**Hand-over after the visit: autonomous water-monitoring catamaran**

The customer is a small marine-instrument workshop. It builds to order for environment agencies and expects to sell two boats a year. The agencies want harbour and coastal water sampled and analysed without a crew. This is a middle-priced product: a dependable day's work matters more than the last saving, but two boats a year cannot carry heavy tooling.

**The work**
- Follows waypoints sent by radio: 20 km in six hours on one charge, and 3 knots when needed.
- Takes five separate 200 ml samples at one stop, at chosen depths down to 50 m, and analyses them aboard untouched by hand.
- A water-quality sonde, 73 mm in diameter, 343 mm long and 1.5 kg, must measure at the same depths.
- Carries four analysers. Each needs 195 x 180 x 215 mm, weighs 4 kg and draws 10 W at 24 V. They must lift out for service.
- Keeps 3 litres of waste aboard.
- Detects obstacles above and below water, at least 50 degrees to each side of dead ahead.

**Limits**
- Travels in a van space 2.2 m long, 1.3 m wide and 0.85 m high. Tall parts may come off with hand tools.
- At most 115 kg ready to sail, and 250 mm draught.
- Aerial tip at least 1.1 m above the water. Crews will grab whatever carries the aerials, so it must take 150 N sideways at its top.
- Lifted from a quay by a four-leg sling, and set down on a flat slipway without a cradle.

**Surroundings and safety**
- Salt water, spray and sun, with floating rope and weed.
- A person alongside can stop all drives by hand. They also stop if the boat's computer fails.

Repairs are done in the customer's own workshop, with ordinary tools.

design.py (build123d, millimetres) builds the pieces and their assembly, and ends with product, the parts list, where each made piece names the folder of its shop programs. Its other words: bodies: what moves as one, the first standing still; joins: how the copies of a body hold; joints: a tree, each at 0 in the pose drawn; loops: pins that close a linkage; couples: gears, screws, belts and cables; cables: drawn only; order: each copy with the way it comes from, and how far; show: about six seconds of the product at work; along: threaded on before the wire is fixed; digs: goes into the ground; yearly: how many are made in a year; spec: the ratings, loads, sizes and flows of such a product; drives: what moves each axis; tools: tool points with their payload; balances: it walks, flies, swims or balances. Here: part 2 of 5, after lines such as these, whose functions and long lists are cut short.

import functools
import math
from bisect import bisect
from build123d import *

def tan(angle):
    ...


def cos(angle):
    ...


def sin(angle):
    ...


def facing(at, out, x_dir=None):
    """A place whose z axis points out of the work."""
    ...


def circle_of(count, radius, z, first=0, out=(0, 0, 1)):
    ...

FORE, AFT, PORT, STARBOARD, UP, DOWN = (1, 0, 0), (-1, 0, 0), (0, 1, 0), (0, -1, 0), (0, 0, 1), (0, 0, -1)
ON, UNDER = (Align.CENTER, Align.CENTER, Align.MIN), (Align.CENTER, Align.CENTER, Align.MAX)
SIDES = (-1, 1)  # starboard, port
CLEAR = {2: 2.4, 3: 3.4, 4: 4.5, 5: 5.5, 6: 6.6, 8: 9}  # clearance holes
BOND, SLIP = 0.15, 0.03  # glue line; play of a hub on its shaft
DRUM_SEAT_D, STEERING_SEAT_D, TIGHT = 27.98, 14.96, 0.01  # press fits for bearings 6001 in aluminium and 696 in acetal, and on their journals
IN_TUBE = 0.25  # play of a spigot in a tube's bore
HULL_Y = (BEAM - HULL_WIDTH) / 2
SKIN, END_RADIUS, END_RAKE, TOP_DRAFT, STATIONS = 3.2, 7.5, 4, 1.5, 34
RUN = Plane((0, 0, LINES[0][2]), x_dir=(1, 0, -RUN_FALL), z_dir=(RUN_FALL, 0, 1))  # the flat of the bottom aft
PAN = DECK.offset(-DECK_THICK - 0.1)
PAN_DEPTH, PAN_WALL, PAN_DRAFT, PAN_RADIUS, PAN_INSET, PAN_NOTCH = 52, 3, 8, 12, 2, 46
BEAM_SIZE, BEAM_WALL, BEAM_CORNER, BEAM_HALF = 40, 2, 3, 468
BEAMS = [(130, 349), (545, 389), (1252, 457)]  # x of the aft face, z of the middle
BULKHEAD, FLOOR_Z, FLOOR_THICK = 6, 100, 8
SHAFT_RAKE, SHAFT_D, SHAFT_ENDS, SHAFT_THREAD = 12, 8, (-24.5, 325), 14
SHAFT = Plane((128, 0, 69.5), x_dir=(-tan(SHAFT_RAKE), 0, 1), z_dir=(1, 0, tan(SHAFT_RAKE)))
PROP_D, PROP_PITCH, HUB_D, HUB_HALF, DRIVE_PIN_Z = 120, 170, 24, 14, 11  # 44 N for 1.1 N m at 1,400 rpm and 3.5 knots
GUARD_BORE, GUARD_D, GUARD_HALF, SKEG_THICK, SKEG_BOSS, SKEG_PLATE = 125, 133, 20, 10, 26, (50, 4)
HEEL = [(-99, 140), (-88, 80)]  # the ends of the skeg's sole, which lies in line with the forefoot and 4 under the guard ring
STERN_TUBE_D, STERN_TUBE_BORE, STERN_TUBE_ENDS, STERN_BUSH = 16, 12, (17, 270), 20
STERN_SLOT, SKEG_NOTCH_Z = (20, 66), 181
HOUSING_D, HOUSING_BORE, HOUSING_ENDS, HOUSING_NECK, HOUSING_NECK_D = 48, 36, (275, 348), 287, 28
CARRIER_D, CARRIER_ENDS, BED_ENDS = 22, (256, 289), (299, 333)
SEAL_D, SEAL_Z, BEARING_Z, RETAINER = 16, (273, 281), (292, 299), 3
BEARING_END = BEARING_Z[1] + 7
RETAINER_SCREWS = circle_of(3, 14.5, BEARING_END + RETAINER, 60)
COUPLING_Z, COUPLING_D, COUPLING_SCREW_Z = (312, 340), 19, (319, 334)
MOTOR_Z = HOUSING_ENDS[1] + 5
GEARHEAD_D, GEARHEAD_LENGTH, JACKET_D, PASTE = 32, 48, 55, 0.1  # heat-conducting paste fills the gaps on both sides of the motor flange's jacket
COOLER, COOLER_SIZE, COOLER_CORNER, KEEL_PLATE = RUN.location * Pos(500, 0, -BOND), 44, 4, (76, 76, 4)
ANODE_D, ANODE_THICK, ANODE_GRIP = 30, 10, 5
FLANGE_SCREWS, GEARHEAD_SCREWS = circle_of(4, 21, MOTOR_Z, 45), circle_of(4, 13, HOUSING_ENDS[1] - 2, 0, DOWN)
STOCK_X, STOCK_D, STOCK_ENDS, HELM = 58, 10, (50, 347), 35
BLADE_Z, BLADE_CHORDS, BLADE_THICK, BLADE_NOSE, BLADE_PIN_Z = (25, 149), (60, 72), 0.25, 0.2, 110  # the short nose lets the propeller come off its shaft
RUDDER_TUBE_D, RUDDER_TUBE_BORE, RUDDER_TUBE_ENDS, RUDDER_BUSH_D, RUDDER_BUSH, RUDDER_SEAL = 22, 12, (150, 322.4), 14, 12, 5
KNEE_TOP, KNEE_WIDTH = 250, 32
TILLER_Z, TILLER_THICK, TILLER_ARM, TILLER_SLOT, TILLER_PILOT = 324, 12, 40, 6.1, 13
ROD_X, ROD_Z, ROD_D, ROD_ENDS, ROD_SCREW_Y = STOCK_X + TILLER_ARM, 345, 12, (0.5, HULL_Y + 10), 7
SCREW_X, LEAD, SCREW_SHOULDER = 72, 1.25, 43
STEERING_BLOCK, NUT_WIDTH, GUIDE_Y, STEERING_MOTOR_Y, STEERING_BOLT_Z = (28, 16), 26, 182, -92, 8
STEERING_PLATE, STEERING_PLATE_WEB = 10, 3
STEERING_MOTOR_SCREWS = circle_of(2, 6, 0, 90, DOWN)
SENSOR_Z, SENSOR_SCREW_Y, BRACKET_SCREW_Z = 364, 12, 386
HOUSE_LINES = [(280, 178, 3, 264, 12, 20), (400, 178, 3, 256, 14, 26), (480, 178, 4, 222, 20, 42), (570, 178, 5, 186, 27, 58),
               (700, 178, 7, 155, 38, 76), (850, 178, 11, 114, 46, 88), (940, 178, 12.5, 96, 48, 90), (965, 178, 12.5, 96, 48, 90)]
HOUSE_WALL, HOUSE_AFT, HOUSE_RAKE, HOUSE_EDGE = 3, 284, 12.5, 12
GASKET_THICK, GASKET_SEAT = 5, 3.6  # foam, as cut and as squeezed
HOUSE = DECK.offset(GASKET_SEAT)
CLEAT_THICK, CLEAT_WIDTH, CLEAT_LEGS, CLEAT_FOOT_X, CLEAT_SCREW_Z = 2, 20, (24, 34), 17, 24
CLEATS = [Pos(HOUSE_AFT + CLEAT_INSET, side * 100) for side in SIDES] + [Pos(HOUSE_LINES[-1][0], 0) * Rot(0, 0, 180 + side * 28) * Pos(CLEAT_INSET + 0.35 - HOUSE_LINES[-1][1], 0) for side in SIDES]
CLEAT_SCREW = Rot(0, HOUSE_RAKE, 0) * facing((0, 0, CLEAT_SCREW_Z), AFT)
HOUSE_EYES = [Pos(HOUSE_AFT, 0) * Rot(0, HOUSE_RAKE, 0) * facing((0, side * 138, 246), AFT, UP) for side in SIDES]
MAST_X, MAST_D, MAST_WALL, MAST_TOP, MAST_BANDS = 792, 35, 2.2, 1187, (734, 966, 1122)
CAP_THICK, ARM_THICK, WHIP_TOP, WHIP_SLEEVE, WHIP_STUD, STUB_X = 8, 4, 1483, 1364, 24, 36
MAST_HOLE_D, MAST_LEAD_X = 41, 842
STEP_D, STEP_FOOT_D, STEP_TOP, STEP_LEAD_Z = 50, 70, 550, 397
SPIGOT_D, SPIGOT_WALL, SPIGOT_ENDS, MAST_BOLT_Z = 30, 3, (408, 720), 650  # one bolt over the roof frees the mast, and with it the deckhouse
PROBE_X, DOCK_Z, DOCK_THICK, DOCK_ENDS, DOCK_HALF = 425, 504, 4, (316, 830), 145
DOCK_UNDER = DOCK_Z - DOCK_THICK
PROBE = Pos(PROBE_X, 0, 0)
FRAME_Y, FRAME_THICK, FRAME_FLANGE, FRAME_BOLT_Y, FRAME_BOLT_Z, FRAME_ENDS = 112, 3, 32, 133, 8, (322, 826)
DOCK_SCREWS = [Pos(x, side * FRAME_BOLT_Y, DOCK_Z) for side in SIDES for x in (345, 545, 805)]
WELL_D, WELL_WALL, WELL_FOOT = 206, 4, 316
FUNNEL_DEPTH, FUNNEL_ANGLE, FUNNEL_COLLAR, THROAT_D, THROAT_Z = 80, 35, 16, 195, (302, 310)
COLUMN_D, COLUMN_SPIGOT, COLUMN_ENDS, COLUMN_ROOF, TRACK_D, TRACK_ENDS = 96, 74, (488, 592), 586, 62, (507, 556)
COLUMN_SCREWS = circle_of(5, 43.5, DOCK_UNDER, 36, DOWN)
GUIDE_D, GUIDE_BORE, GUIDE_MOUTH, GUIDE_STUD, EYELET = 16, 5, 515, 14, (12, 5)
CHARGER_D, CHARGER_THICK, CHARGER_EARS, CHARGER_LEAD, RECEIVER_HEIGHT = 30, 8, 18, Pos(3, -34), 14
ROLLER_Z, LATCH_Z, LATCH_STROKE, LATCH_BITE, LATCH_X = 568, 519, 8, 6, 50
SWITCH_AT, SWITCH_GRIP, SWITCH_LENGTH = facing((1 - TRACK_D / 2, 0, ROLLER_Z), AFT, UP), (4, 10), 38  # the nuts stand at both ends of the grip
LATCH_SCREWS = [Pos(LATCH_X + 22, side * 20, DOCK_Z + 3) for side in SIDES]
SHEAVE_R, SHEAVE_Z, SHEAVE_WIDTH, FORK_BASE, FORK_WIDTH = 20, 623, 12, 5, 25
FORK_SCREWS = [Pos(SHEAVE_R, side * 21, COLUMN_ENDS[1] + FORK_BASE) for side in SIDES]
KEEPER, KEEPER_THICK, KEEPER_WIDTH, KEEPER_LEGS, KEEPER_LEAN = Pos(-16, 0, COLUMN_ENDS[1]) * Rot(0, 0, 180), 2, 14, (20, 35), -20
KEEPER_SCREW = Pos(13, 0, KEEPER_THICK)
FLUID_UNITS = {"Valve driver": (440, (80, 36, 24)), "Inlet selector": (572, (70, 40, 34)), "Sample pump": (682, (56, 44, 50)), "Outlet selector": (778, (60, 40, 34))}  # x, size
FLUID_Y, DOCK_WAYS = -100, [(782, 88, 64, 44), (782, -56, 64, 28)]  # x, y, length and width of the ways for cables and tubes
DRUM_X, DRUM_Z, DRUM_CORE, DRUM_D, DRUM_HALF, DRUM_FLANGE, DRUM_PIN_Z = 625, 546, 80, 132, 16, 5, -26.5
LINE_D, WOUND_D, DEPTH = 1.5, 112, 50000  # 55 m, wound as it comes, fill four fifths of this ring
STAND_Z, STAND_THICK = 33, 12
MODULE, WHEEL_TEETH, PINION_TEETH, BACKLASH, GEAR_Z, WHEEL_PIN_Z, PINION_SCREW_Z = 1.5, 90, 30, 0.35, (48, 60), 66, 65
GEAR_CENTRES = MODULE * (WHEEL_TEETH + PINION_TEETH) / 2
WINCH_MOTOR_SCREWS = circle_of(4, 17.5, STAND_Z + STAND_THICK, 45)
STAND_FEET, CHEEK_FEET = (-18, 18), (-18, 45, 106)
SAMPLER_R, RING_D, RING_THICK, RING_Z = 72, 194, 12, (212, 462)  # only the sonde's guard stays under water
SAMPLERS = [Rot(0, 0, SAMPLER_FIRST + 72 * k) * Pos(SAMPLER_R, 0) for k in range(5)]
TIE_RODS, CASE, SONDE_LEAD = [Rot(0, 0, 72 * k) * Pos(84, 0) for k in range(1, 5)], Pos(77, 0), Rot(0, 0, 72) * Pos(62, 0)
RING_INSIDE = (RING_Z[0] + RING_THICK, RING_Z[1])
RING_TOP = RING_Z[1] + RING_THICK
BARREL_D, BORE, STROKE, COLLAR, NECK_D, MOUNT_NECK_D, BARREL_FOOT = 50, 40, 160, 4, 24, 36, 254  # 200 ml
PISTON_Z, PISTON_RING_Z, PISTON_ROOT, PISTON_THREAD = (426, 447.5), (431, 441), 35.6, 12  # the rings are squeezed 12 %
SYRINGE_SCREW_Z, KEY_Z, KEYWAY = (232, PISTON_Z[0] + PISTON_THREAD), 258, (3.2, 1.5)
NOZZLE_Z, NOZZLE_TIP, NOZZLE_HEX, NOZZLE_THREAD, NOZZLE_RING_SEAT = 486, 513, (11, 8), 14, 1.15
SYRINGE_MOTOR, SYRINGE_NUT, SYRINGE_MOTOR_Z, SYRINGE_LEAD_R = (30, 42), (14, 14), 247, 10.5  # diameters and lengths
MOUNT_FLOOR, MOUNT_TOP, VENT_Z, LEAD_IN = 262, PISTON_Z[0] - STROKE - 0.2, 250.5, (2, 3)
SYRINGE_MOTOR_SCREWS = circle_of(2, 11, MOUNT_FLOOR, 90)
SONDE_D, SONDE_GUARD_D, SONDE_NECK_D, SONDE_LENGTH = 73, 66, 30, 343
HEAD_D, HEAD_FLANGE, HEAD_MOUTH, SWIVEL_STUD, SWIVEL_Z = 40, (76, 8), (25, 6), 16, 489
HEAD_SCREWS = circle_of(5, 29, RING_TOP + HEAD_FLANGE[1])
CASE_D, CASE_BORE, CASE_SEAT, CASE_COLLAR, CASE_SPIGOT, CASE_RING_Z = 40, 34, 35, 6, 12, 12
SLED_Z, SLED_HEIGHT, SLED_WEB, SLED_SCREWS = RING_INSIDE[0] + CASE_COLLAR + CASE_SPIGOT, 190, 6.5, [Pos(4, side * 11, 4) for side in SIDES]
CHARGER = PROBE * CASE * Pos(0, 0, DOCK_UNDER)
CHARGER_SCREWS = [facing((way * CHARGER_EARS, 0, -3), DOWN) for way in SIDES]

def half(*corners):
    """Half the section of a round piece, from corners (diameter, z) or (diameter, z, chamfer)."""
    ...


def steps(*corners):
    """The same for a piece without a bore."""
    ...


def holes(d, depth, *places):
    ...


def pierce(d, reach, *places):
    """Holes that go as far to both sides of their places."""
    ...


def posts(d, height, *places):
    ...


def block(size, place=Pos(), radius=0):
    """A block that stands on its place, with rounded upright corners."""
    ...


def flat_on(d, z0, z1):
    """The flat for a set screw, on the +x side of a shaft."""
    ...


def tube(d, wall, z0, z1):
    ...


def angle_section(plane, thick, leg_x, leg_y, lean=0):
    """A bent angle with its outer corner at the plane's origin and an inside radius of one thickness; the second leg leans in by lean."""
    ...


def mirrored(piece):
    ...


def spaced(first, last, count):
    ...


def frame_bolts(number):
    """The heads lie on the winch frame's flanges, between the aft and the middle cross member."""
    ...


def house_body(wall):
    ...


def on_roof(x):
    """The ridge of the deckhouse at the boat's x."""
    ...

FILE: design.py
def house_screws():
    """In the deck's frame."""
    return [cleat * CLEAT_SCREW * Pos(0, 0, HOUSE_WALL + 0.35 * (k > 1)) for k, cleat in enumerate(CLEATS)]


def make_deckhouse():
    with BuildPart() as part:
        add(house_body(0))
        add(house_body(HOUSE_WALL), mode=Mode.SUBTRACT)
        pierce(MAST_HOLE_D, 15, HOUSE.location.inverse() * on_roof(MAST_X))
        pierce(10, 15, HOUSE.location.inverse() * on_roof(MAST_LEAD_X))
        pierce(CLEAR[4], 8, *[Pos(0, 0, -GASKET_SEAT) * at for at in house_screws()])
        pierce(CLEAR[5], 8, *HOUSE_EYES)
    return part.part


def make_deckhouse_gasket():
    nose, width = HOUSE_LINES[-1][:2]
    with BuildPart() as part:
        for grow, mode in ((4, Mode.ADD), (-HOUSE_WALL, Mode.SUBTRACT)):
            with BuildSketch() as outline:
                with BuildLine():
                    y = width + grow
                    Polyline((nose, y), (HOUSE_AFT - grow, y), (HOUSE_AFT - grow, -y), (nose, -y))
                    ThreePointArc((nose, -y), (nose + y, 0), (nose, y))
                make_face()
                fillet(outline.vertices().group_by(Axis.X)[0], HOUSE_EDGE + grow)
            extrude(amount=GASKET_THICK, dir=UP, mode=mode)
    return part.part


def make_cleat():
    with BuildPart() as part:
        extrude(angle_section(Plane.XZ, CLEAT_THICK, *CLEAT_LEGS, HOUSE_RAKE), CLEAT_WIDTH / 2, both=True)
        pierce(CLEAR[4], 4, Pos(CLEAT_FOOT_X, 0))
        pierce(5.4, 4, CLEAT_SCREW)  # for a clinch nut M4
    return part.part


def mast_tube(d, wall, z0, z1):
    with BuildPart() as part:
        add(tube(d, wall, z0, z1))
        pierce(CLEAR[5], d, facing((0, 0, MAST_BOLT_Z), PORT))
    return part.part


def make_mast():
    return mast_tube(MAST_D, MAST_WALL, STEP_TOP, MAST_TOP)


def make_mast_spigot():
    return mast_tube(SPIGOT_D, SPIGOT_WALL, *SPIGOT_ENDS)


def make_mast_step():
    """Bonded on the pan's floor and in the deck, which take the mast's moment between them."""
    bore, foot = SPIGOT_D + 2 * BOND, SPIGOT_ENDS[0]
    with BuildPart() as part:
        revolve(half((bore - 8, foot - 40), (STEP_FOOT_D, foot - 40), (STEP_FOOT_D, foot - 15), (STEP_D, foot - 3), (STEP_D, STEP_TOP, 0.5), (bore, STEP_TOP, 0.5),
                     (bore, foot), (bore - 8, foot - 4)), Axis.Z)
        split(bisect_by=Plane(Pos(-MAST_X, 0) * PAN.offset(PAN_WALL - PAN_DEPTH + BOND).location), keep=Keep.TOP)
        holes(10, STEP_FOOT_D / 2, facing((STEP_FOOT_D / 2, 0, STEP_LEAD_Z), FORE))
    return part.part


def make_roof_socket():
    """Takes a coaxial plug at each end."""
    with BuildPart() as part:
        revolve(steps((9.8, -16, 0.5), (9.8, 0), (15, 0), (15, 2, 0.5), (9.8, 2), (9.8, 12, 0.5)), Axis.Z)
    return part.part


def make_mast_cap():
    bore = MAST_D - 2 * MAST_WALL - IN_TUBE
    with BuildPart() as part:
        revolve(half((10, -14), (bore, -14, 1), (bore, 0), (MAST_D + 3, 0), (MAST_D + 3, CAP_THICK, 3), (10, CAP_THICK)), Axis.Z)
    return part.part


def make_antenna_arm():
    with BuildPart() as part:
        with BuildSketch():
            SlotCenterPoint((STUB_X / 2, 0), (STUB_X, 0), 20)
        extrude(amount=ARM_THICK)
        pierce(10.5, ARM_THICK, Pos())
        pierce(CLEAR[6], ARM_THICK, Pos(STUB_X, 0))
    return part.part


# ================================================================ propulsion

def run_in_shaft_frame(offset):
    return Plane(SHAFT.location.inverse() * RUN.offset(offset).location)


def make_skeg():
    """Guard ring, fin and shaft boss in one, bonded under the hull. Ashore the boat stands on the fin's heel."""
    run = run_in_shaft_frame(-BOND)
    nose = STERN_TUBE_ENDS[1]
    with BuildPart() as part:
        with BuildSketch(Plane.XZ):
            Polygon((-GUARD_D / 2 + 1, -GUARD_HALF), (-GUARD_BORE / 2 - 1, -GUARD_HALF), (-GUARD_BORE / 2 - 1, GUARD_HALF), (0, STERN_TUBE_ENDS[0] + 8),
                    (GUARD_BORE / 2 + 1, GUARD_HALF), (GUARD_BORE / 2 + 1, -GUARD_HALF), (GUARD_D, -GUARD_HALF), (GUARD_D, nose), (-24, nose), *HEEL, (-GUARD_D / 2 + 1, GUARD_HALF + 10), align=None)
        extrude(amount=SKEG_THICK / 2, both=True)
        revolve(steps((SKEG_BOSS - 4, STERN_TUBE_ENDS[0]), (SKEG_BOSS, STERN_TUBE_ENDS[0] + 14), (SKEG_BOSS, nose)), Axis.Z)
        revolve(half((GUARD_BORE, -GUARD_HALF), (GUARD_D, -GUARD_HALF, 0.5), (GUARD_D, GUARD_HALF, 1.5), (GUARD_BORE, GUARD_HALF, 1.5)), Axis.Z)
        with BuildSketch(run):
            with Locations((228, 0)):
                RectangleRounded(350, SKEG_PLATE[0], 12)
        extrude(amount=-SKEG_PLATE[1])
        split(bisect_by=run, keep=Keep.BOTTOM)
        split(bisect_by=Plane.XY.offset(-GUARD_HALF), keep=Keep.TOP)
        holes(STERN_TUBE_D + 2 * BOND, 300, Pos(0, 0, 300))
        with Locations((0, 0, SKEG_NOTCH_Z)):  # takes the feather edge away where the bore runs out; filled as the tube is bonded
            Box(SKEG_BOSS, STERN_TUBE_D + 2 * BOND, nose, align=(Align.MIN, Align.CENTER, Align.MIN), mode=Mode.SUBTRACT)
    return part.part


def make_stern_tube():
    return tube(STERN_TUBE_D, (STERN_TUBE_D - STERN_TUBE_BORE) / 2, *STERN_TUBE_ENDS)


def make_stern_bush():
    """Water-lubricated."""
    d, bore = STERN_TUBE_BORE - IN_TUBE, SHAFT_D + 0.1
    with BuildPart() as part:
        revolve(half((bore, 0), (d, 0, 0.3), (d, STERN_BUSH, 0.5), (bore, STERN_BUSH, 0.3)), Axis.Z)
    return part.part


def make_motor_bed():
    with BuildPart() as part:
        with Locations((-2, 0, BED_ENDS[0])):
            Box(80, HOUSING_D + 14, BED_ENDS[1] - BED_ENDS[0], align=(Align.MAX, Align.CENTER, Align.MIN))
        split(bisect_by=run_in_shaft_frame(SKIN + BOND), keep=Keep.TOP)
        holes(HOUSING_D + 2 * BOND, 100, Pos(0, 0, MOTOR_Z))
    return part.part


def make_seal_carrier():
    """Stainless like the tube and the shaft, so that sea water meets no aluminium."""
    (aft, fore), socket = CARRIER_ENDS, STERN_TUBE_D + 0.1
    with BuildPart() as part:
        revolve(half((socket, aft), (CARRIER_D, aft, 1), (CARRIER_D, fore, 0.5), (SEAL_D, fore, 0.5), (SEAL_D, SEAL_Z[0]), (10, SEAL_Z[0]),
                     (10, STERN_TUBE_ENDS[1]), (socket, STERN_TUBE_ENDS[1])), Axis.Z)
    return part.part


def make_bearing_housing():
    (aft, fore), socket = HOUSING_ENDS, CARRIER_D + 0.1
    with BuildPart() as part:
        revolve(half((socket, aft), (HOUSING_NECK_D, aft, 1), (HOUSING_NECK_D, HOUSING_NECK), (HOUSING_D, HOUSING_NECK, 2), (HOUSING_D, fore, 0.5), (HOUSING_BORE, fore, 0.5),
                     (HOUSING_BORE, BEARING_END), (22, BEARING_END, 0.4), (22, BEARING_Z[0]), (SEAL_D + 1, BEARING_Z[0]), (SEAL_D + 1, CARRIER_ENDS[1]), (socket, CARRIER_ENDS[1])), Axis.Z)
        holes(3, 10, *[at * Pos(0, 0, -RETAINER) for at in RETAINER_SCREWS], *[at * Pos(0, 0, fore - MOTOR_Z) for at in FLANGE_SCREWS])
        holes(10, 10, *[facing((HOUSING_D / 2 + 1, 0, z), FORE) for z in COUPLING_SCREW_Z])  # reach the coupling's screws
    return part.part


def make_bearing_retainer():
    d, top = HOUSING_BORE - 0.4, BEARING_END + RETAINER
    with BuildPart() as part:
        revolve(half((19, BEARING_END), (d, BEARING_END), (d, top, 0.3), (19, top)), Axis.Z)
        pierce(CLEAR[3], 5, *RETAINER_SCREWS)
    return part.part


def make_motor_flange():
    """Takes a 32 mm gearhead: pilot 19, four M3 on 26. Its jacket leads the drive's heat into the cooler."""
    z, spigot, end, bore = HOUSING_ENDS[1], HOUSING_BORE - 0.06, MOTOR_Z + GEARHEAD_LENGTH, GEARHEAD_D + PASTE
    with BuildPart() as part:
        revolve(half((19, z - 2), (spigot, z - 2, 0.5), (spigot, z), (JACKET_D, z, 0.5), (JACKET_D, end, 0.5), (bore, end, 0.5), (bore, MOTOR_Z), (19, MOTOR_Z)), Axis.Z)
        pierce(CLEAR[3], 8, *FLANGE_SCREWS)
        holes(CLEAR[3], MOTOR_Z - z + 2, *GEARHEAD_SCREWS)
        holes(6.5, GEARHEAD_LENGTH, *[at * Pos(0, 0, GEARHEAD_LENGTH) for at in FLANGE_SCREWS])
    return part.part


def cooler_axis():
    """The shaft line, in the cooler's frame."""
    return Plane(COOLER.inverse() * SHAFT.location)


def make_motor_cooler():
    """Reaches through the hull's bottom to the keel plate. At full power the 60 W that a drive loses leave its jacket about 30 K warmer than the sea."""
    with BuildPart() as part:
        block((COOLER_SIZE, COOLER_SIZE, 60), radius=COOLER_CORNER)
        pierce(JACKET_D + 2 * PASTE, 80, cooler_axis().location * Pos(0, 0, MOTOR_Z))
        holes(5, 16, facing((0, 0, 0), DOWN))
    return part.part


def make_keel_plate():
    """Left bare, for the sea to cool it."""
    with BuildPart() as part:
        block(KEEL_PLATE, Pos(0, 0, -KEEL_PLATE[2]), 16)
        pierce(CLEAR[5], 10, Pos())
    return part.part


def make_anode():
    with BuildPart() as part:
        revolve(half((CLEAR[5], 0), (ANODE_D, 0), (ANODE_D, ANODE_THICK, 5), (10, ANODE_THICK), (10, ANODE_GRIP), (CLEAR[5], ANODE_GRIP)), Axis.Z)
    return part.part


def clip_grooves():
    """Where the two E-clips lie, on either side of the bearings."""
    return BEARING_Z[0] - 0.95, BEARING_END


def make_propeller_shaft():
    """From ground h6 bar: the bearings slide on, and lie between the clips."""
    aft, fore = SHAFT_ENDS
    grooves = [corner for z in clip_grooves() for corner in ((SHAFT_D, z), (7, z), (7, z + 0.95), (SHAFT_D, z + 0.95))]
    with BuildPart() as part:
        revolve(steps((SHAFT_D, aft, 0.8), *grooves, (SHAFT_D, fore, 0.5)), Axis.Z)
        flat_on(SHAFT_D, COUPLING_SCREW_Z[0] - 4, fore)
        pierce(3, SHAFT_D, facing((0, 0, DRIVE_PIN_Z), FORE))
    return part.part


def make_propeller(hand):
    def blade_section(r, chord, thick):
        return Plane((r, 0, 0), x_dir=(0, hand * 2 * math.pi * r, PROP_PITCH), z_dir=FORE) * Ellipse(chord / 2, thick / 2)

    sections = [blade_section(*row) for row in ((8, 17, 5), (22, 28, 4), (36, 39, 3), (49, 36, 2.2), (PROP_D / 2 - 1, 14, 1.2))]
    with BuildPart() as blade:
        loft(sections)
    with BuildPart() as part:
        revolve(steps((HUB_D - 6, -HUB_HALF), (HUB_D, -4), (HUB_D, HUB_HALF, 1)), Axis.Z)
        with PolarLocations(0, 3, 90):
            add(blade.part)
        pierce(SHAFT_D + 0.1, 20, Pos())
        with Locations((0, 0, DRIVE_PIN_Z - 1.6)):  # slot for the drive pin
            Box(19, 3.3, 10, align=ON, mode=Mode.SUBTRACT)
    return part.part


def make_coupling(d, ends, bores, screw_z, screw_d):
    """A jaw coupling with a set screw in each hub."""
    middle = sum(ends) / 2
    with BuildPart() as part:
        revolve(half((bores[0], ends[0]), (d, ends[0], 0.5), (d, middle - 2), (d - 2, middle - 2), (d - 2, middle + 2), (d, middle + 2), (d, ends[1], 0.5),
                     (bores[1], ends[1]), (bores[1], middle), (bores[0], middle)), Axis.Z)
        holes(screw_d, d / 2, *[facing((d / 2, 0, z), FORE) for z in screw_z])
    return part.part


def make_propulsion_motor():
    with BuildPart() as part:
        revolve(steps((18.9, MOTOR_Z - 2), (18.9, MOTOR_Z), (GEARHEAD_D, MOTOR_Z, 0.5), (GEARHEAD_D, MOTOR_Z + GEARHEAD_LENGTH), (30, MOTOR_Z + GEARHEAD_LENGTH), (30, MOTOR_Z + 112, 1)), Axis.Z)
        posts(10, 12, facing((14, 0, MOTOR_Z + 104), FORE))
        holes(6.1, 12, facing((0, 0, MOTOR_Z - 2), DOWN))
        holes(3, 7, *[at * Pos(0, 0, -7) for at in GEARHEAD_SCREWS])
    return part.part


def make_output_shaft(d, z0, z1, flat):
    with BuildPart() as part:
        revolve(steps((d, z0, 0.3), (d, z1, 0.3)), Axis.Z)
        flat_on(d, *flat)
    return part.part


def make_lip_seal(shaft, width):
    """The lip is drawn into the shaft, and the jacket into its seat."""
    d = SEAL_D + 0.2
    with BuildPart() as part:
        revolve(half((shaft + 1, 0), (d, 0, 0.4), (d, width), (d - 2.6, width), (d - 2.6, 1.6), (shaft + 2.4, 1.6), (shaft + 2.4, width - 0.6), (shaft - 0.3, width - 1.4)), Axis.Z)
    return part.part


# ================================================================ rudders and steering

def make_rudder_blade():
    with BuildPart() as part:
        for z, chord in zip(BLADE_Z, BLADE_CHORDS):
            spots = [(1 - cos(angle)) / 2 for angle in range(0, 181, 20)]
            side = [((BLADE_NOSE - t) * chord, 5 * BLADE_THICK * chord * (0.2969 * t ** 0.5 - 0.126 * t - 0.3516 * t ** 2 + 0.2843 * t ** 3 - 0.1015 * t ** 4) + 0.6 * t) for t in spots]  # NACA foil
            with BuildSketch(Plane.XY.offset(z)):
                with BuildLine():
                    Spline(*[(x, -y) for x, y in side[:0:-1]], *side)
                    Line(side[-1], (side[-1][0], -side[-1][1]))
                make_face()
        loft()
        holes(STOCK_D + 2 * BOND, BLADE_Z[1] - STOCK_ENDS[0], Pos(0, 0, BLADE_Z[1]))
        pierce(3, 20, facing((0, 0, BLADE_PIN_Z), PORT))
    return part.part


def make_rudder_stock():
    with BuildPart() as part:
        revolve(steps((STOCK_D, STOCK_ENDS[0], 0.5), (STOCK_D, STOCK_ENDS[1], 0.5)), Axis.Z)
        flat_on(STOCK_D, TILLER_Z + 2, TILLER_Z + TILLER_THICK - 2)
        pierce(3, STOCK_D, facing((0, 0, BLADE_PIN_Z), PORT))
    return part.part


def make_rudder_tube():
    (low, top), seat, bore = RUDDER_TUBE_ENDS, RUDDER_BUSH_D, RUDDER_TUBE_BORE
    step = top - RUDDER_SEAL
    with BuildPart() as part:
        revolve(half((seat, low, 0.3), (RUDDER_TUBE_D, low, 0.5), (RUDDER_TUBE_D, top, 0.5), (SEAL_D, top, 0.3), (SEAL_D, step), (seat, step),
                     (seat, step - RUDDER_BUSH), (bore, step - RUDDER_BUSH), (bore, low + RUDDER_BUSH), (seat, low + RUDDER_BUSH)), Axis.Z)
    return part.part


def make_rudder_bush():
    """Pressed against a shoulder; the blade keeps the lower one in, and the seal the upper one."""
    d, bore = RUDDER_BUSH_D + 0.08, STOCK_D + 0.2
    with BuildPart() as part:
        revolve(half((bore, 0), (d, 0, 0.4), (d, RUDDER_BUSH, 0.4), (bore, RUDDER_BUSH, 0.3)), Axis.Z)
    return part.part


def make_thrust_washer():
    with BuildPart() as part:
        revolve(half((STOCK_D + 0.4, RUDDER_TUBE_ENDS[1]), (RUDDER_TUBE_D, RUDDER_TUBE_ENDS[1]), (RUDDER_TUBE_D, TILLER_Z), (STOCK_D + 0.4, TILLER_Z)), Axis.Z)
    return part.part


def make_rudder_knee():
    fore = BEAMS[0][0] - BULKHEAD
    with BuildPart() as part:
        with BuildSketch(Plane.XY.offset(KNEE_TOP)):
            with Locations((STOCK_X, 0)):
                Circle(KNEE_WIDTH / 2)
            with Locations((fore, 0)):
                Rectangle(fore - STOCK_X, 8, align=(Align.MAX, Align.CENTER))
                Rectangle(5, KNEE_WIDTH, align=(Align.MAX, Align.CENTER))
        extrude(amount=-120)
        split(bisect_by=RUN.offset(SKIN + BOND), keep=Keep.TOP)
        holes(RUDDER_TUBE_D + 2 * BOND, 120, Pos(STOCK_X, 0, KNEE_TOP))
    return part.part


def make_tiller():
    reach = TILLER_ARM / cos(HELM) + 1.5
    with BuildPart() as part:
        with BuildSketch():
            SlotCenterPoint((reach / 2, 0), (reach, 0), 14)
            Circle(12)
            with Locations(((TILLER_ARM - 1 + reach) / 2, 0)):
                SlotCenterToCenter(reach - TILLER_ARM + 1, TILLER_SLOT, mode=Mode.SUBTRACT)
        extrude(amount=TILLER_THICK)
        fillet(part.edges().filter_by(Axis.Z).filter_by_position(Axis.X, 8, 11), 8)
        pierce(STOCK_D + SLIP, 20, Pos())
        holes(5, 12, facing((-12, 0, TILLER_THICK / 2), AFT))
    return part.part


def make_sensor_bracket():
    """Its corner lies on the aft bulkhead, and its x points aft."""
    reach = BEAMS[0][0] - BULKHEAD - STOCK_X
    with BuildPart() as part:
        extrude(angle_section(Plane.XZ, 2, reach + 12, BRACKET_SCREW_Z - SENSOR_Z + 6), SENSOR_SCREW_Y + 7, both=True)
        pierce(CLEAR[3], 4, *[at for side in SIDES for at in (Pos(reach, side * SENSOR_SCREW_Y), facing((0, side * SENSOR_SCREW_Y, BRACKET_SCREW_Z - SENSOR_Z), FORE))])
        pierce(15, 4, Pos(reach - TILLER_ARM, 0))  # passes the tiller pin
    return part.part


def make_rudder_sensor():
    with BuildPart() as part:
        Cylinder(16, 12, align=UNDER)
        holes(3, 8, *[Pos(0, side * SENSOR_SCREW_Y) for side in SIDES])
        posts(7, 8, *[facing((0, side * 15, -6), (0, side, 0)) for side in SIDES])
    return part.part


def steering_outline(aft, thick):
    """What the blocks on the aft cross member share: x is the boat's, z runs along the rod."""
    with BuildSketch() as sketch:
        with Locations((aft, 0)):
            Rectangle(BEAMS[0][0] - aft, STEERING_BLOCK[0], align=(Align.MIN, Align.CENTER))
        fillet(sketch.vertices().group_by(Axis.X)[0], 8)
    extrude(sketch.sketch, thick)
    holes(4, 19, *[facing((BEAMS[0][0], side * STEERING_BOLT_Z, thick / 2), FORE) for side in SIDES])


def make_steering_block():
    with BuildPart() as part:
        steering_outline(SCREW_X - 13, STEERING_BLOCK[1])
        pierce(ROD_D + 0.15, 20, Pos(ROD_X, 0))
        pierce(11, 20, Pos(SCREW_X, 0))
        holes(STEERING_SEAT_D, 5, facing((SCREW_X, 0, 0), DOWN))
    return part.part


def make_rod_guide():
    with BuildPart() as part:
        steering_outline(ROD_X - 13, STEERING_BLOCK[1])
        pierce(ROD_D + 0.15, 20, Pos(ROD_X, 0))
    return part.part


def make_steering_motor_plate():
    with BuildPart() as part:
        steering_outline(SCREW_X - 13, STEERING_PLATE)
        pierce(ROD_D + 2, 20, Pos(ROD_X, 0))
        pierce(6.5, 20, Pos(SCREW_X, 0))
        holes(16.2, STEERING_PLATE - STEERING_PLATE_WEB, Pos(SCREW_X, 0, STEERING_PLATE))
        pierce(CLEAR[2], STEERING_PLATE_WEB, *[Pos(SCREW_X, 0) * at for at in STEERING_MOTOR_SCREWS])
    return part.part


def make_steering_nut():
    with BuildPart() as part:
        with BuildSketch():
            SlotCenterPoint(((SCREW_X + ROD_X) / 2, 0), (ROD_X, 0), 24)
        extrude(amount=NUT_WIDTH / 2, both=True)
        pierce(ROD_D + 0.1, 20, Pos(ROD_X, 0))
        pierce(8, 20, Pos(SCREW_X, 0))
        pierce(4.1, 20, *[facing((ROD_X, 0, side * ROD_SCREW_Y), PORT) for side in SIDES])
    return part.part


def make_cross_rod():
    """One half. Each slides outboard to free the nut, the blocks and the motor."""
    with BuildPart() as part:
        revolve(steps(*[(ROD_D, z, 1) for z in ROD_ENDS]), Axis.Z)
        pierce(8, ROD_D, facing((0, 0, HULL_Y), PORT))
        pierce(4, ROD_D, facing((0, 0, ROD_SCREW_Y), PORT))
    return part.part


def make_steering_screw():
    end, d = -STEERING_MOTOR_Y - 17, 6 + TIGHT / 2  # k5
    with BuildPart() as part:
        revolve(steps((d, -SCREW_SHOULDER - 5, 0.3), (d, -SCREW_SHOULDER), (8, -SCREW_SHOULDER), (8, SCREW_SHOULDER), (d, SCREW_SHOULDER), (d, end, 0.3)), Axis.Z)
        flat_on(6, end - 8, end)
    return part.part


def make_steering_motor():
    with BuildPart() as part:
        revolve(steps((16, 0, 0.3), (16, 22), (15.4, 22), (15.4, 23), (16, 23), (16, 68, 0.5)), Axis.Z)
        posts(6, 6, facing((0, 0, 62), (1, 0.8, 0)) * Pos(0, 0, 6))
        holes(3.1, 8, facing((0, 0, 0), DOWN))
        holes(2, 4.5, *STEERING_MOTOR_SCREWS)
    return part.part


def make_shoulder_screw(length):
    """ISO 7379, shoulder 6 with M5; the shoulder's end lies on z = 0."""
    with BuildPart() as part:
        revolve(steps((5, -9.5, 0.5), (5, 0), (6, 0), (6, length), (10, length), (10, length + 4.5, 0.5)), Axis.Z)
        extrude(key_socket(3, length + 4.5), -2.5, mode=Mode.SUBTRACT)
    return part.part


def make_tiller_pin():
    """Its head bears on top of the cross rod, and its pilot works in the tiller's slot."""
    thread = ROD_D + 1
    with BuildPart() as part:
        revolve(steps((6, -thread - TILLER_PILOT, 0.8), (6, -thread), (8, -thread, 0.6), (8, 0), (13, 0), (13, 8, 0.8)), Axis.Z)
        extrude(key_socket(6, 8), -4.4, mode=Mode.SUBTRACT)
    return part.part


def make_grooved_pin(d, length):
    """ISO 8740. Its three ridges are drawn as a slight oversize all round"""
    with BuildPart() as part:
        revolve(steps((d + 0.04, 0, 0.3), (d + 0.04, length, 0.3)), Axis.Z)
    return part.part


def make_grommet(bore, d, length, flange, barb=0):
    tip = [(d, -length), (d + barb, 2 - length), (d, 2 - length)] if barb else [(d, -length, 0.5)]
    with BuildPart() as part:
        revolve(half((bore, -length), *tip, (d, 0), (flange, 0), (flange, 1.5), (bore + 3, 4), (bore, 4)), Axis.Z)
    return part.part


# ================================================================ winch frame, dock and winch

def make_starboard_frame_side():
    """5052 sheet; all three flanges point outboard."""
    aft, fore, bend = BEAMS[0][0] + BEAM_SIZE, BEAMS[1][0], 2 * FRAME_THICK
    (_, z0), (_, z1), (x0, x1), tab = BEAMS[0], BEAMS[1], FRAME_ENDS, 17
    top = DOCK_UNDER - bend
    flanges = [(Plane((aft, -FRAME_Y, z0 + tab), x_dir=FORE, z_dir=DOWN), 2 * tab), (Plane((fore, -FRAME_Y, z1 - tab), x_dir=AFT, z_dir=UP), 2 * tab),
               (Plane((x1, -FRAME_Y, DOCK_UNDER), x_dir=DOWN, z_dir=AFT), x1 - x0)]
    with BuildPart() as part:
        with BuildSketch(Plane.XZ.offset(FRAME_Y)):
            Polygon((aft + bend, z0 - tab), (aft + 20, z0 - tab), (fore - 20, z1 - tab), (fore - bend, z1 - tab), (fore - bend, z1 + tab), (fore - 14, z1 + tab), (fore - 14, z1 + 28),
                    (fore + 50, z1 + 28), (x1, top - 14), (x1, top), (x0, top), (x0, z0 + 32), (aft + 20, z0 + tab), (aft + bend, z0 + tab), align=None)
            with Locations((PROBE_X, 430)):  # lightening hole
                RectangleRounded(140, 70, 20, mode=Mode.SUBTRACT)
        extrude(amount=FRAME_THICK, dir=STARBOARD)
        for plane, length in flanges:
            extrude(angle_section(plane, FRAME_THICK, bend + 2, FRAME_FLANGE), length, dir=plane.z_dir)
        pierce(CLEAR[5], 5, *frame_bolts(0), *frame_bolts(1))
        pierce(6.4, 10, *DOCK_SCREWS)  # for clinch nuts M5
    return part.part


def make_port_frame_side():
    return mirrored(make_starboard_frame_side())


def make_well():
    return tube(WELL_D, WELL_WALL, WELL_FOOT, DOCK_UNDER)


def make_funnel():
    """Leads the probe's upper ring into the well from 45 mm off centre. Its throat steadies the docked probe by its barrels."""
    bore, seat, low, top = WELL_D - 2 * WELL_WALL, WELL_D + 2 * BOND, WELL_FOOT - FUNNEL_DEPTH, WELL_FOOT + FUNNEL_COLLAR
    mouth, wall = THROAT_D + 2 * (THROAT_Z[0] - low) * tan(FUNNEL_ANGLE), 2 * WELL_WALL
    waist = low + 2 + (mouth - seat) / 2 / tan(FUNNEL_ANGLE)
    with BuildPart() as part:
        revolve(half((mouth, low), (mouth + wall, low), (mouth + wall, low + 2), (seat + wall, waist), (seat + wall, top), (seat, top, 0.8), (seat, WELL_FOOT),
                     (bore, WELL_FOOT), (THROAT_D, THROAT_Z[1]), (THROAT_D, THROAT_Z[0])), Axis.Z)
    return part.part


def stand_screws():
    middle = STAND_Z + STAND_THICK / 2
    return [facing((DRUM_X + x, y, DOCK_UNDER), DOWN) for feet, y in ((STAND_FEET, middle), (CHEEK_FEET, -middle)) for x in feet]


def fluid_screws(name):
    x, size = FLUID_UNITS[name]
    return [Pos(x + way * (size[0] / 2 + 6), FLUID_Y, DOCK_Z + 3) for way in SIDES]


def make_dock_plate():
    with BuildPart() as part:
        with BuildSketch(Plane.XY.offset(DOCK_UNDER)):
            with Locations((sum(DOCK_ENDS) / 2, 0)):
                RectangleRounded(DOCK_ENDS[1] - DOCK_ENDS[0], 2 * DOCK_HALF, 12)
            with Locations((DRUM_X, 0)):  # passes the drum and the knot on its flange
                RectangleRounded(112, 56, 3, mode=Mode.SUBTRACT)
            with Locations((DRUM_X, -sum(GEAR_Z) / 2 - 1)):
                RectangleRounded(120, 18, 3, mode=Mode.SUBTRACT)
            for x, y, length, width in DOCK_WAYS:
                with Locations((x, y)):
                    RectangleRounded(length, width, 10, mode=Mode.SUBTRACT)
        extrude(amount=DOCK_THICK)
        pierce(COLUMN_SPIGOT + 0.4, 10, PROBE * Pos(0, 0, DOCK_Z))
        pierce(STEP_D + 4, 10, Pos(MAST_X, 0, DOCK_Z))
        pierce(13.5, 10, *[PROBE * at * Pos(0, 0, DOCK_Z) for at in SAMPLERS])  # each valve is set on its nozzle, then locked
        pierce(CLEAR[5], 10, *DOCK_SCREWS, *stand_screws())
        pierce(CLEAR[4], 10, *[PROBE * at for at in COLUMN_SCREWS])
        pierce(3, 10, *[PROBE * at for at in LATCH_SCREWS], *[at for name in FLUID_UNITS for at in fluid_screws(name)], *[CHARGER * at for at in CHARGER_SCREWS])
        pierce(10, 10, CHARGER * CHARGER_LEAD)
    return part.part

def make_entry_column():
    """Two helical tracks of 34 degrees lead the probe's roller from any side into the slot. They begin only where the head is already on the line guide."""
    low, top = COLUMN_ENDS
    with BuildPart() as track:
        with BuildSketch(Plane.XY.offset(TRACK_ENDS[0])) as sector:
            Circle(TRACK_D / 2 + 2)
            Circle(HEAD_D / 2 - 2, mode=Mode.SUBTRACT)
            split(bisect_by=Plane.XZ, keep=Keep.TOP)
        add(Solid.extrude_linear_with_rotation(sector.sketch.face(), (0, 0, TRACK_ENDS[0]), (0, 0, TRACK_ENDS[1] - TRACK_ENDS[0]), 179))
        split(bisect_by=Plane.XZ, keep=Keep.BOTTOM)
        mirror(about=Plane.XZ)
    with BuildPart() as part:
        revolve(half((TRACK_D, low, 3), (COLUMN_SPIGOT, low, 0.6), (COLUMN_SPIGOT, DOCK_Z), (COLUMN_D, DOCK_Z), (COLUMN_D, LATCH_Z + 8), (COLUMN_SPIGOT + 2, LATCH_Z + 24),
                     (COLUMN_SPIGOT + 2, top, 0.6), (10.4, top), (10.4, COLUMN_ROOF), (TRACK_D / 2, COLUMN_ROOF), (TRACK_D / 2, TRACK_ENDS[1]), (TRACK_D, TRACK_ENDS[1])), Axis.Z)
        add(track.part)
        holes(HEAD_D + 0.8, COLUMN_ROOF - low, Pos(0, 0, COLUMN_ROOF))
        with Locations((0, 0, ROLLER_Z + 9)):
            Box(TRACK_D / 2 - 1, 13.6, 45, align=(Align.MAX, Align.CENTER, Align.MAX), mode=Mode.SUBTRACT)
        holes(6.6, COLUMN_D / 2, facing((COLUMN_D / 2, 0, LATCH_Z), FORE))
        posts(20, SWITCH_GRIP[1] - SWITCH_GRIP[0], SWITCH_AT * Pos(0, 0, SWITCH_GRIP[0]))
        pierce(8.5, SWITCH_GRIP[1], SWITCH_AT)
        extrude(SWITCH_AT * key_socket(13.5, 0), SWITCH_GRIP[0], mode=Mode.SUBTRACT)
        holes(3.4, 14.5, KEEPER * KEEPER_SCREW)
        holes(3.4, 18, *[at * Pos(0, 0, -DOCK_THICK) for at in COLUMN_SCREWS], *[at * Pos(0, 0, -FORK_BASE) for at in FORK_SCREWS])
    return part.part


def make_line_guide():
    """Hangs from the column's roof into the probe's head, and is the pivot on which the track turns the probe. It ends over the line's spliced eye."""
    (d, deep), top = EYELET, COLUMN_ROOF + GUIDE_STUD
    with BuildPart() as part:
        revolve(half((d + 0.1, GUIDE_MOUTH), (GUIDE_D, GUIDE_MOUTH, 1.2), (GUIDE_D, COLUMN_ROOF), (8, COLUMN_ROOF), (8, COLUMN_ROOF + 3), (10, COLUMN_ROOF + 3), (10, top, 1),
                     (GUIDE_BORE, top, 0.5), (GUIDE_BORE, GUIDE_MOUTH + deep), (d + 0.1, GUIDE_MOUTH + deep)), Axis.Z)
    return part.part


def make_line_eyelet():
    d, deep = EYELET
    with BuildPart() as part:
        revolve(half((3, -1), (d, -1, 0.4), (d, deep, 0.4), (3, deep)), Axis.Z)
        fillet(part.edges().filter_by(GeomType.CIRCLE).filter_by(lambda edge: edge.radius < 2).sort_by(Axis.Z)[0], 3.5)
    return part.part


def make_sheave_fork():
    """Its z is the boat's x from the sheave's axle, and its y points up from the column."""
    gap, height = SHEAVE_WIDTH / 2 + 0.25, SHEAVE_Z - COLUMN_ENDS[1]
    with BuildPart() as part:
        with BuildSketch(Plane.XY.offset(-9)) as outline:
            Polygon((0, 0), (28, 0), (28, FORK_BASE), (FORK_WIDTH / 2, FORK_BASE), (FORK_WIDTH / 2, height + 8), (gap, height + 8), (gap, FORK_BASE), (0, FORK_BASE), align=None)
            fillet(outline.vertices().filter_by_position(Axis.Y, FORK_BASE, FORK_BASE).filter_by_position(Axis.X, 1, 13), 3.5)
            mirror(about=Plane.YZ)
        extrude(amount=18)
        pierce(6 + SLIP, 15, facing((0, height, 0), FORE))
        pierce(CLEAR[4], 8, *[facing((at.position.Y, 0, at.position.X - SHEAVE_R), PORT) for at in FORK_SCREWS])
    return part.part


def make_line_keeper():
    """Stands closer to the sheave's rim than the line is thick, so that a slack line stays in its groove."""
    with BuildPart() as part:
        extrude(angle_section(Plane.XZ, KEEPER_THICK, *KEEPER_LEGS, KEEPER_LEAN), KEEPER_WIDTH / 2, both=True)
        pierce(CLEAR[4], 4, KEEPER_SCREW)
    return part.part


def make_sheave():
    d, root, z = 2 * SHEAVE_R + 6, 2 * SHEAVE_R - LINE_D, SHEAVE_WIDTH / 2
    with BuildPart() as part:
        revolve(half((6.15, -z), (d, -z, 0.5), (d, -2), (root, -2), (root, 2), (d, 2), (d, z, 0.5), (6.15, z)), Axis.Z)
    return part.part


def make_inlet_valve():
    """Only its seal touches the nozzle."""
    with BuildPart() as part:
        revolve(half((12, -7), (18, -7, 0.5), (18, -DOCK_THICK), (12, -DOCK_THICK), (12, 22, 1), (8, 22), (8, 28), (1.6, 28), (1.6, 11), (7.4, 11), (7.4, 1), (9, 1), (9, -4)), Axis.Z)
    return part.part


def make_valve_seal():
    """The lip is drawn into the nozzle, and the jacket into its seat."""
    with BuildPart() as part:
        revolve(half((8, -3), (9.2, -3), (9.2, 1, 0.3), (6, 1), (4.6, 0), (4.6, -0.6)), Axis.Z)
    return part.part


def make_dock_charger():
    """Hangs under the dock plate, over the probe's receiver; its lead goes up through the plate."""
    lead = CHARGER_LEAD.position
    with BuildPart() as part:
        block((2 * CHARGER_EARS + 7, 14, 3), Pos(0, 0, -3), 5)
        posts(CHARGER_D, CHARGER_THICK, Pos(0, 0, -CHARGER_THICK))
        block((12, 6 - lead.Y, CHARGER_THICK), Pos(lead.X, lead.Y / 2 - 3, -CHARGER_THICK), 5)
        posts(9.5, 8, CHARGER_LEAD)
        pierce(CLEAR[3], 4, *CHARGER_SCREWS)
    return part.part


def make_latch_solenoid():
    with BuildPart() as part:
        block((44, 50, 3), Pos(LATCH_X + 22, 0, DOCK_Z), 3)
        block((44, 26, 30), Pos(LATCH_X + 22, 0, DOCK_Z), 2)
        posts(6, 6, facing((LATCH_X + 36, 13, LATCH_Z), PORT))
        holes(6.1, 30, facing((LATCH_X, 0, LATCH_Z), AFT))
        pierce(CLEAR[3], 4, *LATCH_SCREWS)
    return part.part


def make_latch_bolt():
    with BuildPart() as part:
        revolve(steps((6, 0, 1), (6, 54)), Axis.Z)
    return part.part


def make_dock_switch():
    with BuildPart() as part:
        revolve(steps((8, 0, 0.4), (8, SWITCH_LENGTH - 6), (6, SWITCH_LENGTH - 6), (6, SWITCH_LENGTH)), Axis.Z)
    return part.part


def make_fluid_unit(name):
    length, width, height = FLUID_UNITS[name][1]
    with BuildPart() as part:
        block((length + 22, width - 12, 3), radius=3)
        if name == "Valve driver":
            block((length, width, height), radius=3)
        elif name == "Sample pump":
            block((length, width, height - 20), radius=4)
            posts(width - 4, 20, Pos(0, 0, height - 20))
        else:
            block((length, width, height - 14), radius=2)
            posts(10, 14, *[Pos(x, 8, height - 14) for x in spaced(7 - length / 2, length / 2 - 7, 4 if name == "Inlet selector" else 3)])
        pierce(CLEAR[3], 4, *[Pos(way * (length / 2 + 6), 0) for way in SIDES])
    return part.part


def make_drum():
    outer, bore = DRUM_HALF + DRUM_FLANGE, 15 + SLIP
    with BuildPart() as part:
        revolve(half((bore, 1 - STAND_Z), (36, 1 - STAND_Z, 0.5), (36, -outer), (DRUM_D, -outer, 1), (DRUM_D, -DRUM_HALF), (DRUM_CORE, -DRUM_HALF),
                     (DRUM_CORE, DRUM_HALF), (DRUM_D, DRUM_HALF), (DRUM_D, outer, 1), (bore, outer)), Axis.Z)
        pierce(4, 20, facing((0, 0, DRUM_PIN_Z), FORE))
        pierce(3, 8, Pos(DRUM_CORE / 2 + 3, 0, outer))  # the line's end is knotted outside the flange
    return part.part


def make_drum_shaft():
    journal, stub, z = 12 + TIGHT, 12 - TIGHT, STAND_Z
    with BuildPart() as part:
        revolve(steps((journal, -z - 8, 0.5), (journal, -z), (15, -z), (15, z), (journal, z), (journal, z + 8), (stub, z + 9), (stub, WHEEL_PIN_Z + 6, 0.5)), Axis.Z)
        pierce(4, 10, *[facing((0, 0, z), FORE) for z in (DRUM_PIN_Z, WHEEL_PIN_Z)])
    return part.part


def stand(reach, feet):
    """A plate that stands on the dock plate, with a seat for a 6001 bearing on the drum's side."""
    height = DRUM_Z - DOCK_Z
    with BuildSketch(Plane.XY.offset(STAND_Z)) as sketch:
        with Locations((-26, -height)):
            Rectangle(reach + 26, height + 26, align=Align.MIN)
        fillet(sketch.vertices().group_by(Axis.Y)[-1], 24)
    extrude(sketch.sketch, STAND_THICK)
    pierce(22, 60, Pos())
    holes(DRUM_SEAT_D, 8, facing((0, 0, STAND_Z), DOWN))
    holes(5, 15, *[facing((x, -height, STAND_Z + STAND_THICK / 2), STARBOARD) for x in feet])


def make_winch_stand():
    with BuildPart() as part:
        stand(26, STAND_FEET)
    return part.part


def make_winch_cheek():
    """Takes a 42 mm gearhead: pilot 25, four M4 on 35."""
    with BuildPart() as part:
        stand(GEAR_CENTRES + 26, CHEEK_FEET)
        pierce(25, 60, Pos(GEAR_CENTRES, 0))
        pierce(CLEAR[4], 20, *[Pos(GEAR_CENTRES, 0) * at for at in WINCH_MOTOR_SCREWS])
    return part.part


def gear_outline(teeth):
    """Involute teeth of 20 degrees."""
    pitch = MODULE * teeth / 2
    base, root, tip = pitch * cos(20), pitch - 1.25 * MODULE, pitch + MODULE
    involute = lambda r: math.tan(math.acos(base / r)) - math.acos(base / r)
    spread = lambda r: math.degrees((math.pi * MODULE - BACKLASH) / (4 * pitch) + involute(pitch) - involute(max(r, base)))
    spot = lambda r, angle: (r * cos(angle), r * sin(angle))
    edges = []
    for middle in spaced(0, 360, teeth)[:-1]:
        for way in SIDES:
            edges.append(Edge.make_three_point_arc(*[spot(r, middle + way * spread(r)) for r in (root, pitch, tip)]))
        edges.append(Edge.make_three_point_arc(*[spot(tip, middle + way * spread(tip)) for way in (-1, 0, 1)]))
        edges.append(Edge.make_three_point_arc(*[spot(root, middle + turn) for turn in (spread(root), 180 / teeth, 360 / teeth - spread(root))]))
    return Plane.XY.offset(GEAR_Z[0]) * Face(Wire(edges))


def make_winch_wheel():
    with BuildPart() as part:
        extrude(gear_outline(WHEEL_TEETH), GEAR_Z[1] - GEAR_Z[0], dir=UP)
        revolve(steps((36, GEAR_Z[1]), (36, WHEEL_PIN_Z + 6, 0.5)), Axis.Z)
        pierce(12 + SLIP, 80, Pos())
        pierce(4, 20, facing((0, 0, WHEEL_PIN_Z), FORE))
    return part.part


def make_winch_pinion():
    with BuildPart() as part:
        extrude(gear_outline(PINION_TEETH), GEAR_Z[1] - GEAR_Z[0], dir=UP)
        revolve(steps((28, GEAR_Z[1]), (28, PINION_SCREW_Z + 5, 0.5)), Axis.Z)
        pierce(12 + SLIP, 80, Pos())
        holes(5, 14, facing((14, 0, PINION_SCREW_Z), FORE))
    return part.part


def make_winch_motor():
    """Gearhead, motor, brake and encoder."""
    z = STAND_Z
    with BuildPart() as part:
        revolve(steps((30, z - 160, 1), (30, z - 148), (40, z - 148, 1), (40, z - 115), (38, z - 115), (38, z - 113), (40, z - 113), (40, z - 56), (42, z - 56), (42, z, 0.5), (24.9, z), (24.9, z + 2)), Axis.Z)
        posts(10, 10, facing((19, 0, z - 125), FORE))
        holes(12.1, 14, Pos(0, 0, z + 2))
        holes(4, 10, *[at * Pos(0, 0, -STAND_THICK) for at in WINCH_MOTOR_SCREWS])
    return part.part


# ================================================================ probe

def make_ring(top):
    """The lower ring is the probe's sinker."""
    z = RING_Z[top]
    with BuildPart() as part:
        with Locations((0, 0, z)):
            Cylinder(RING_D / 2, RING_THICK, align=ON)
        at = Pos(0, 0, z)
        pierce((SONDE_NECK_D if top else SONDE_GUARD_D) + 0.4, 20, at)
        pierce((NECK_D if top else MOUNT_NECK_D) + 0.3, 20, *[at * place for place in SAMPLERS])
        pierce(NECK_D + 0.3, 20, at * CASE)
        pierce(CLEAR[5], 20, *[at * place for place in TIE_RODS])
        pierce(5, 30, *HEAD_SCREWS) if top else pierce(9, 20, at * SONDE_LEAD)
    return part.part


def make_probe_head():
    """The cone pushes the latch's bolt back, and the flared mouth finds the line guide. Drawn up to the column's roof, the head stands 1.5 clear of the bolt, which can then be pulled."""
    (d, thick), top, root, (low, high) = HEAD_FLANGE, COLUMN_ROOF, HEAD_D - 2 * LATCH_BITE - 2, (LATCH_Z + side * 4.5 for side in SIDES)
    with BuildPart() as part:
        revolve(steps((d, RING_TOP), (d, RING_TOP + thick, 1), (HEAD_D, RING_TOP + thick), (HEAD_D, low), (root, low), (root, high), (HEAD_D, high), (HEAD_D, top - 12), (HEAD_D - 14, top)), Axis.Z)
        pierce(CLEAR[5], 10, *HEAD_SCREWS)
        revolve(steps((GUIDE_D + 2, SWIVEL_Z), (GUIDE_D + 2, top - HEAD_MOUTH[1]), (HEAD_MOUTH[0], top)), Axis.Z, mode=Mode.SUBTRACT)
        holes(8, SWIVEL_Z - RING_TOP, Pos(0, 0, SWIVEL_Z))
        holes(4, 14, facing((-HEAD_D / 2, 0, ROLLER_Z), AFT))
    return part.part


def make_swivel_body():
    with BuildPart() as part:
        revolve(steps((8, -SWIVEL_STUD, 0.6), (8, 0), (14, 0), (14, 8, 1)), Axis.Z)
        holes(5.1, 7, Pos(0, 0, 8))
        extrude(key_socket(4, -SWIVEL_STUD), 4, mode=Mode.SUBTRACT)
    return part.part


def make_swivel_eye():
    with BuildPart() as part:
        revolve(steps((5, 1), (5, 10)), Axis.Z)
        with Locations(facing((0, 0, 14), FORE)):
            Torus(4.5, 1.5)
    return part.part


def make_barrel():
    """Bored right through, with a lead-in for the O-rings at each end."""
    low, top, (wider, deep) = BARREL_FOOT, RING_INSIDE[1] - COLLAR, LEAD_IN
    with BuildPart() as part:
        revolve(half((BORE, low + deep), (BORE + wider, low), (BARREL_D, low), (BARREL_D, top), (BORE + wider, top), (BORE, top - deep)), Axis.Z)
    return part.part


def make_barrel_cap():
    z, low, spigot, seat, floor = RING_INSIDE[1], PISTON_Z[1] + 0.5, BORE - IN_TUBE, NOZZLE_Z - NOZZLE_RING_SEAT, NOZZLE_Z - NOZZLE_THREAD - 4
    with BuildPart() as part:
        revolve(half((4, low), (spigot, low, 0.8), (spigot, z - COLLAR), (BARREL_D, z - COLLAR), (BARREL_D, z, 0.5), (NECK_D, z), (NECK_D, NOZZLE_Z, 4),
                     (9.4, NOZZLE_Z), (9.4, seat), (6, seat), (6, floor), (4, floor)), Axis.Z)
    return part.part


def make_nozzle():
    z = NOZZLE_Z
    with BuildPart() as part:
        revolve(steps((6, z - NOZZLE_THREAD, 0.7), (6, z - 2), (4.6, z - 2), (4.6, z), (5, z), (5, NOZZLE_TIP, 0.8)), Axis.Z)
        extrude(key_socket(NOZZLE_HEX[0], z), NOZZLE_HEX[1])
        pierce(2.5, 50, Pos(0, 0, z))
    return part.part


def make_piston():
    (low, top), d = PISTON_Z, BORE - 0.3
    grooves = [corner for z in PISTON_RING_Z for corner in ((d, z - 1.6), (PISTON_ROOT, z - 1.6), (PISTON_ROOT, z + 1.6), (d, z + 1.6))]
    with BuildPart() as part:
        revolve(steps((d, low, 0.8), *grooves, (d, top, 0.8)), Axis.Z)
        holes(8, PISTON_THREAD + 5, facing((0, 0, low), DOWN))
    return part.part


def make_sampler_base():
    """Its key keeps the screw from turning, its rim stops the piston, and its vent floods the piston's back."""
    z, spigot, socket = RING_INSIDE[0], BORE - IN_TUBE, SYRINGE_MOTOR[0] + 0.3
    with BuildPart() as part:
        revolve(half((socket, RING_Z[0]), (MOUNT_NECK_D, RING_Z[0], 0.8), (MOUNT_NECK_D, z), (BARREL_D, z, 0.5), (BARREL_D, BARREL_FOOT), (spigot, BARREL_FOOT), (spigot, MOUNT_TOP, 0.8),
                     (socket, MOUNT_TOP), (socket, MOUNT_FLOOR), (9, MOUNT_FLOOR), (9, SYRINGE_MOTOR_Z), (socket, SYRINGE_MOTOR_Z)), Axis.Z)
        holes(CLEAR[3], MOUNT_FLOOR - SYRINGE_MOTOR_Z, *SYRINGE_MOTOR_SCREWS)
        holes(3, BARREL_D / 2, facing((BARREL_D / 2, 0, KEY_Z), FORE))
        holes(4, BARREL_D / 2, facing((-BARREL_D / 2, 0, VENT_Z), AFT))
    return part.part


def make_syringe_motor():
    """It turns a nut, and the screw passes through its hollow shaft."""
    z, (d, length), (nut_d, nut_length) = SYRINGE_MOTOR_Z, SYRINGE_MOTOR, SYRINGE_NUT
    with BuildPart() as part:
        revolve(half((9, z - length), (d, z - length, 1), (d, z, 0.4), (nut_d + 0.1, z), (nut_d + 0.1, z - nut_length - 0.1), (9, z - nut_length - 0.1)), Axis.Z)
        posts(6, 3, facing((-SYRINGE_LEAD_R, 0, z - length), DOWN))
        holes(3, 7, *[at * Pos(0, 0, z - MOUNT_FLOOR) for at in SYRINGE_MOTOR_SCREWS])
    return part.part


def make_syringe_nut():
    d, length = SYRINGE_NUT
    return tube(d, (d - 8) / 2, SYRINGE_MOTOR_Z - length, SYRINGE_MOTOR_Z - 0.1)


def make_syringe_screw():
    (low, top), (width, deep) = SYRINGE_SCREW_Z, KEYWAY
    with BuildPart() as part:
        revolve(steps((8, low, 0.8), (8, top, 0.8)), Axis.Z)
        with Locations((4 - deep, 0, low)):
            Box(2 * deep, width, PISTON_Z[0] - 3 - low, align=(Align.MIN, Align.CENTER, Align.MIN), mode=Mode.SUBTRACT)
    return part.part


def make_sonde():
    """Six sensors stand in a guard with round holes."""
    top = RING_INSIDE[1] + 10
    low, shoulder = top - SONDE_LENGTH, RING_INSIDE[0]
    with BuildPart() as part:
        revolve(steps((SONDE_GUARD_D, low, 3), (SONDE_GUARD_D, shoulder), (SONDE_D, shoulder), (SONDE_D, RING_INSIDE[1], 2), (SONDE_NECK_D, RING_INSIDE[1]), (SONDE_NECK_D, top, 1)), Axis.Z)
        holes(SONDE_GUARD_D - 8, 44, facing((0, 0, low), DOWN))
        pierce(22, 8, *circle_of(6, SONDE_GUARD_D / 2, low + 24, 0, FORE))
        posts(10, 30, *circle_of(6, 16, low + 14))
        posts(10, 8, Rot(0, 0, 72) * facing((SONDE_D / 2 - 1, 0, shoulder + 36), FORE))
    return part.part


def make_case_tube():
    """Each end is bored for its cap's O-ring."""
    (low, top), (wider, deep), seat = (RING_INSIDE[0] + CASE_COLLAR, RING_INSIDE[1] - CASE_COLLAR), LEAD_IN, CASE_SPIGOT + 1
    with BuildPart() as part:
        revolve(half((CASE_BORE, low + seat), (CASE_SEAT, low + seat), (CASE_SEAT, low + deep), (CASE_SEAT + wider, low), (CASE_D, low),
                     (CASE_D, top), (CASE_SEAT + wider, top), (CASE_SEAT, top - deep), (CASE_SEAT, top - seat), (CASE_BORE, top - seat)), Axis.Z)
    return part.part


def make_case_cap():
    """Its collar stands on z = 0."""
    top, spigot = CASE_COLLAR + CASE_SPIGOT, CASE_SEAT - IN_TUBE
    with BuildPart() as part:
        revolve(half((10, -RING_THICK), (NECK_D, -RING_THICK, 0.8), (NECK_D, 0), (CASE_D, 0, 0.5), (CASE_D, CASE_COLLAR), (spigot, CASE_COLLAR), (spigot, CASE_RING_Z - 1.6),
                     (CASE_SEAT - 4, CASE_RING_Z - 1.6), (CASE_SEAT - 4, CASE_RING_Z + 1.6), (spigot, CASE_RING_Z + 1.6), (spigot, top, 0.8), (10, top)), Axis.Z)
        holes(3, 10, *[Pos(at.position.X, at.position.Y, top) for at in SLED_SCREWS])
    return part.part


def make_penetrator(d, height):
    """A potted fitting on an M10 stud."""
    with BuildPart() as part:
        revolve(steps((10, -16, 0.8), (10, 0), (d, 0), (d, height, 1.5)), Axis.Z)
    return part.part
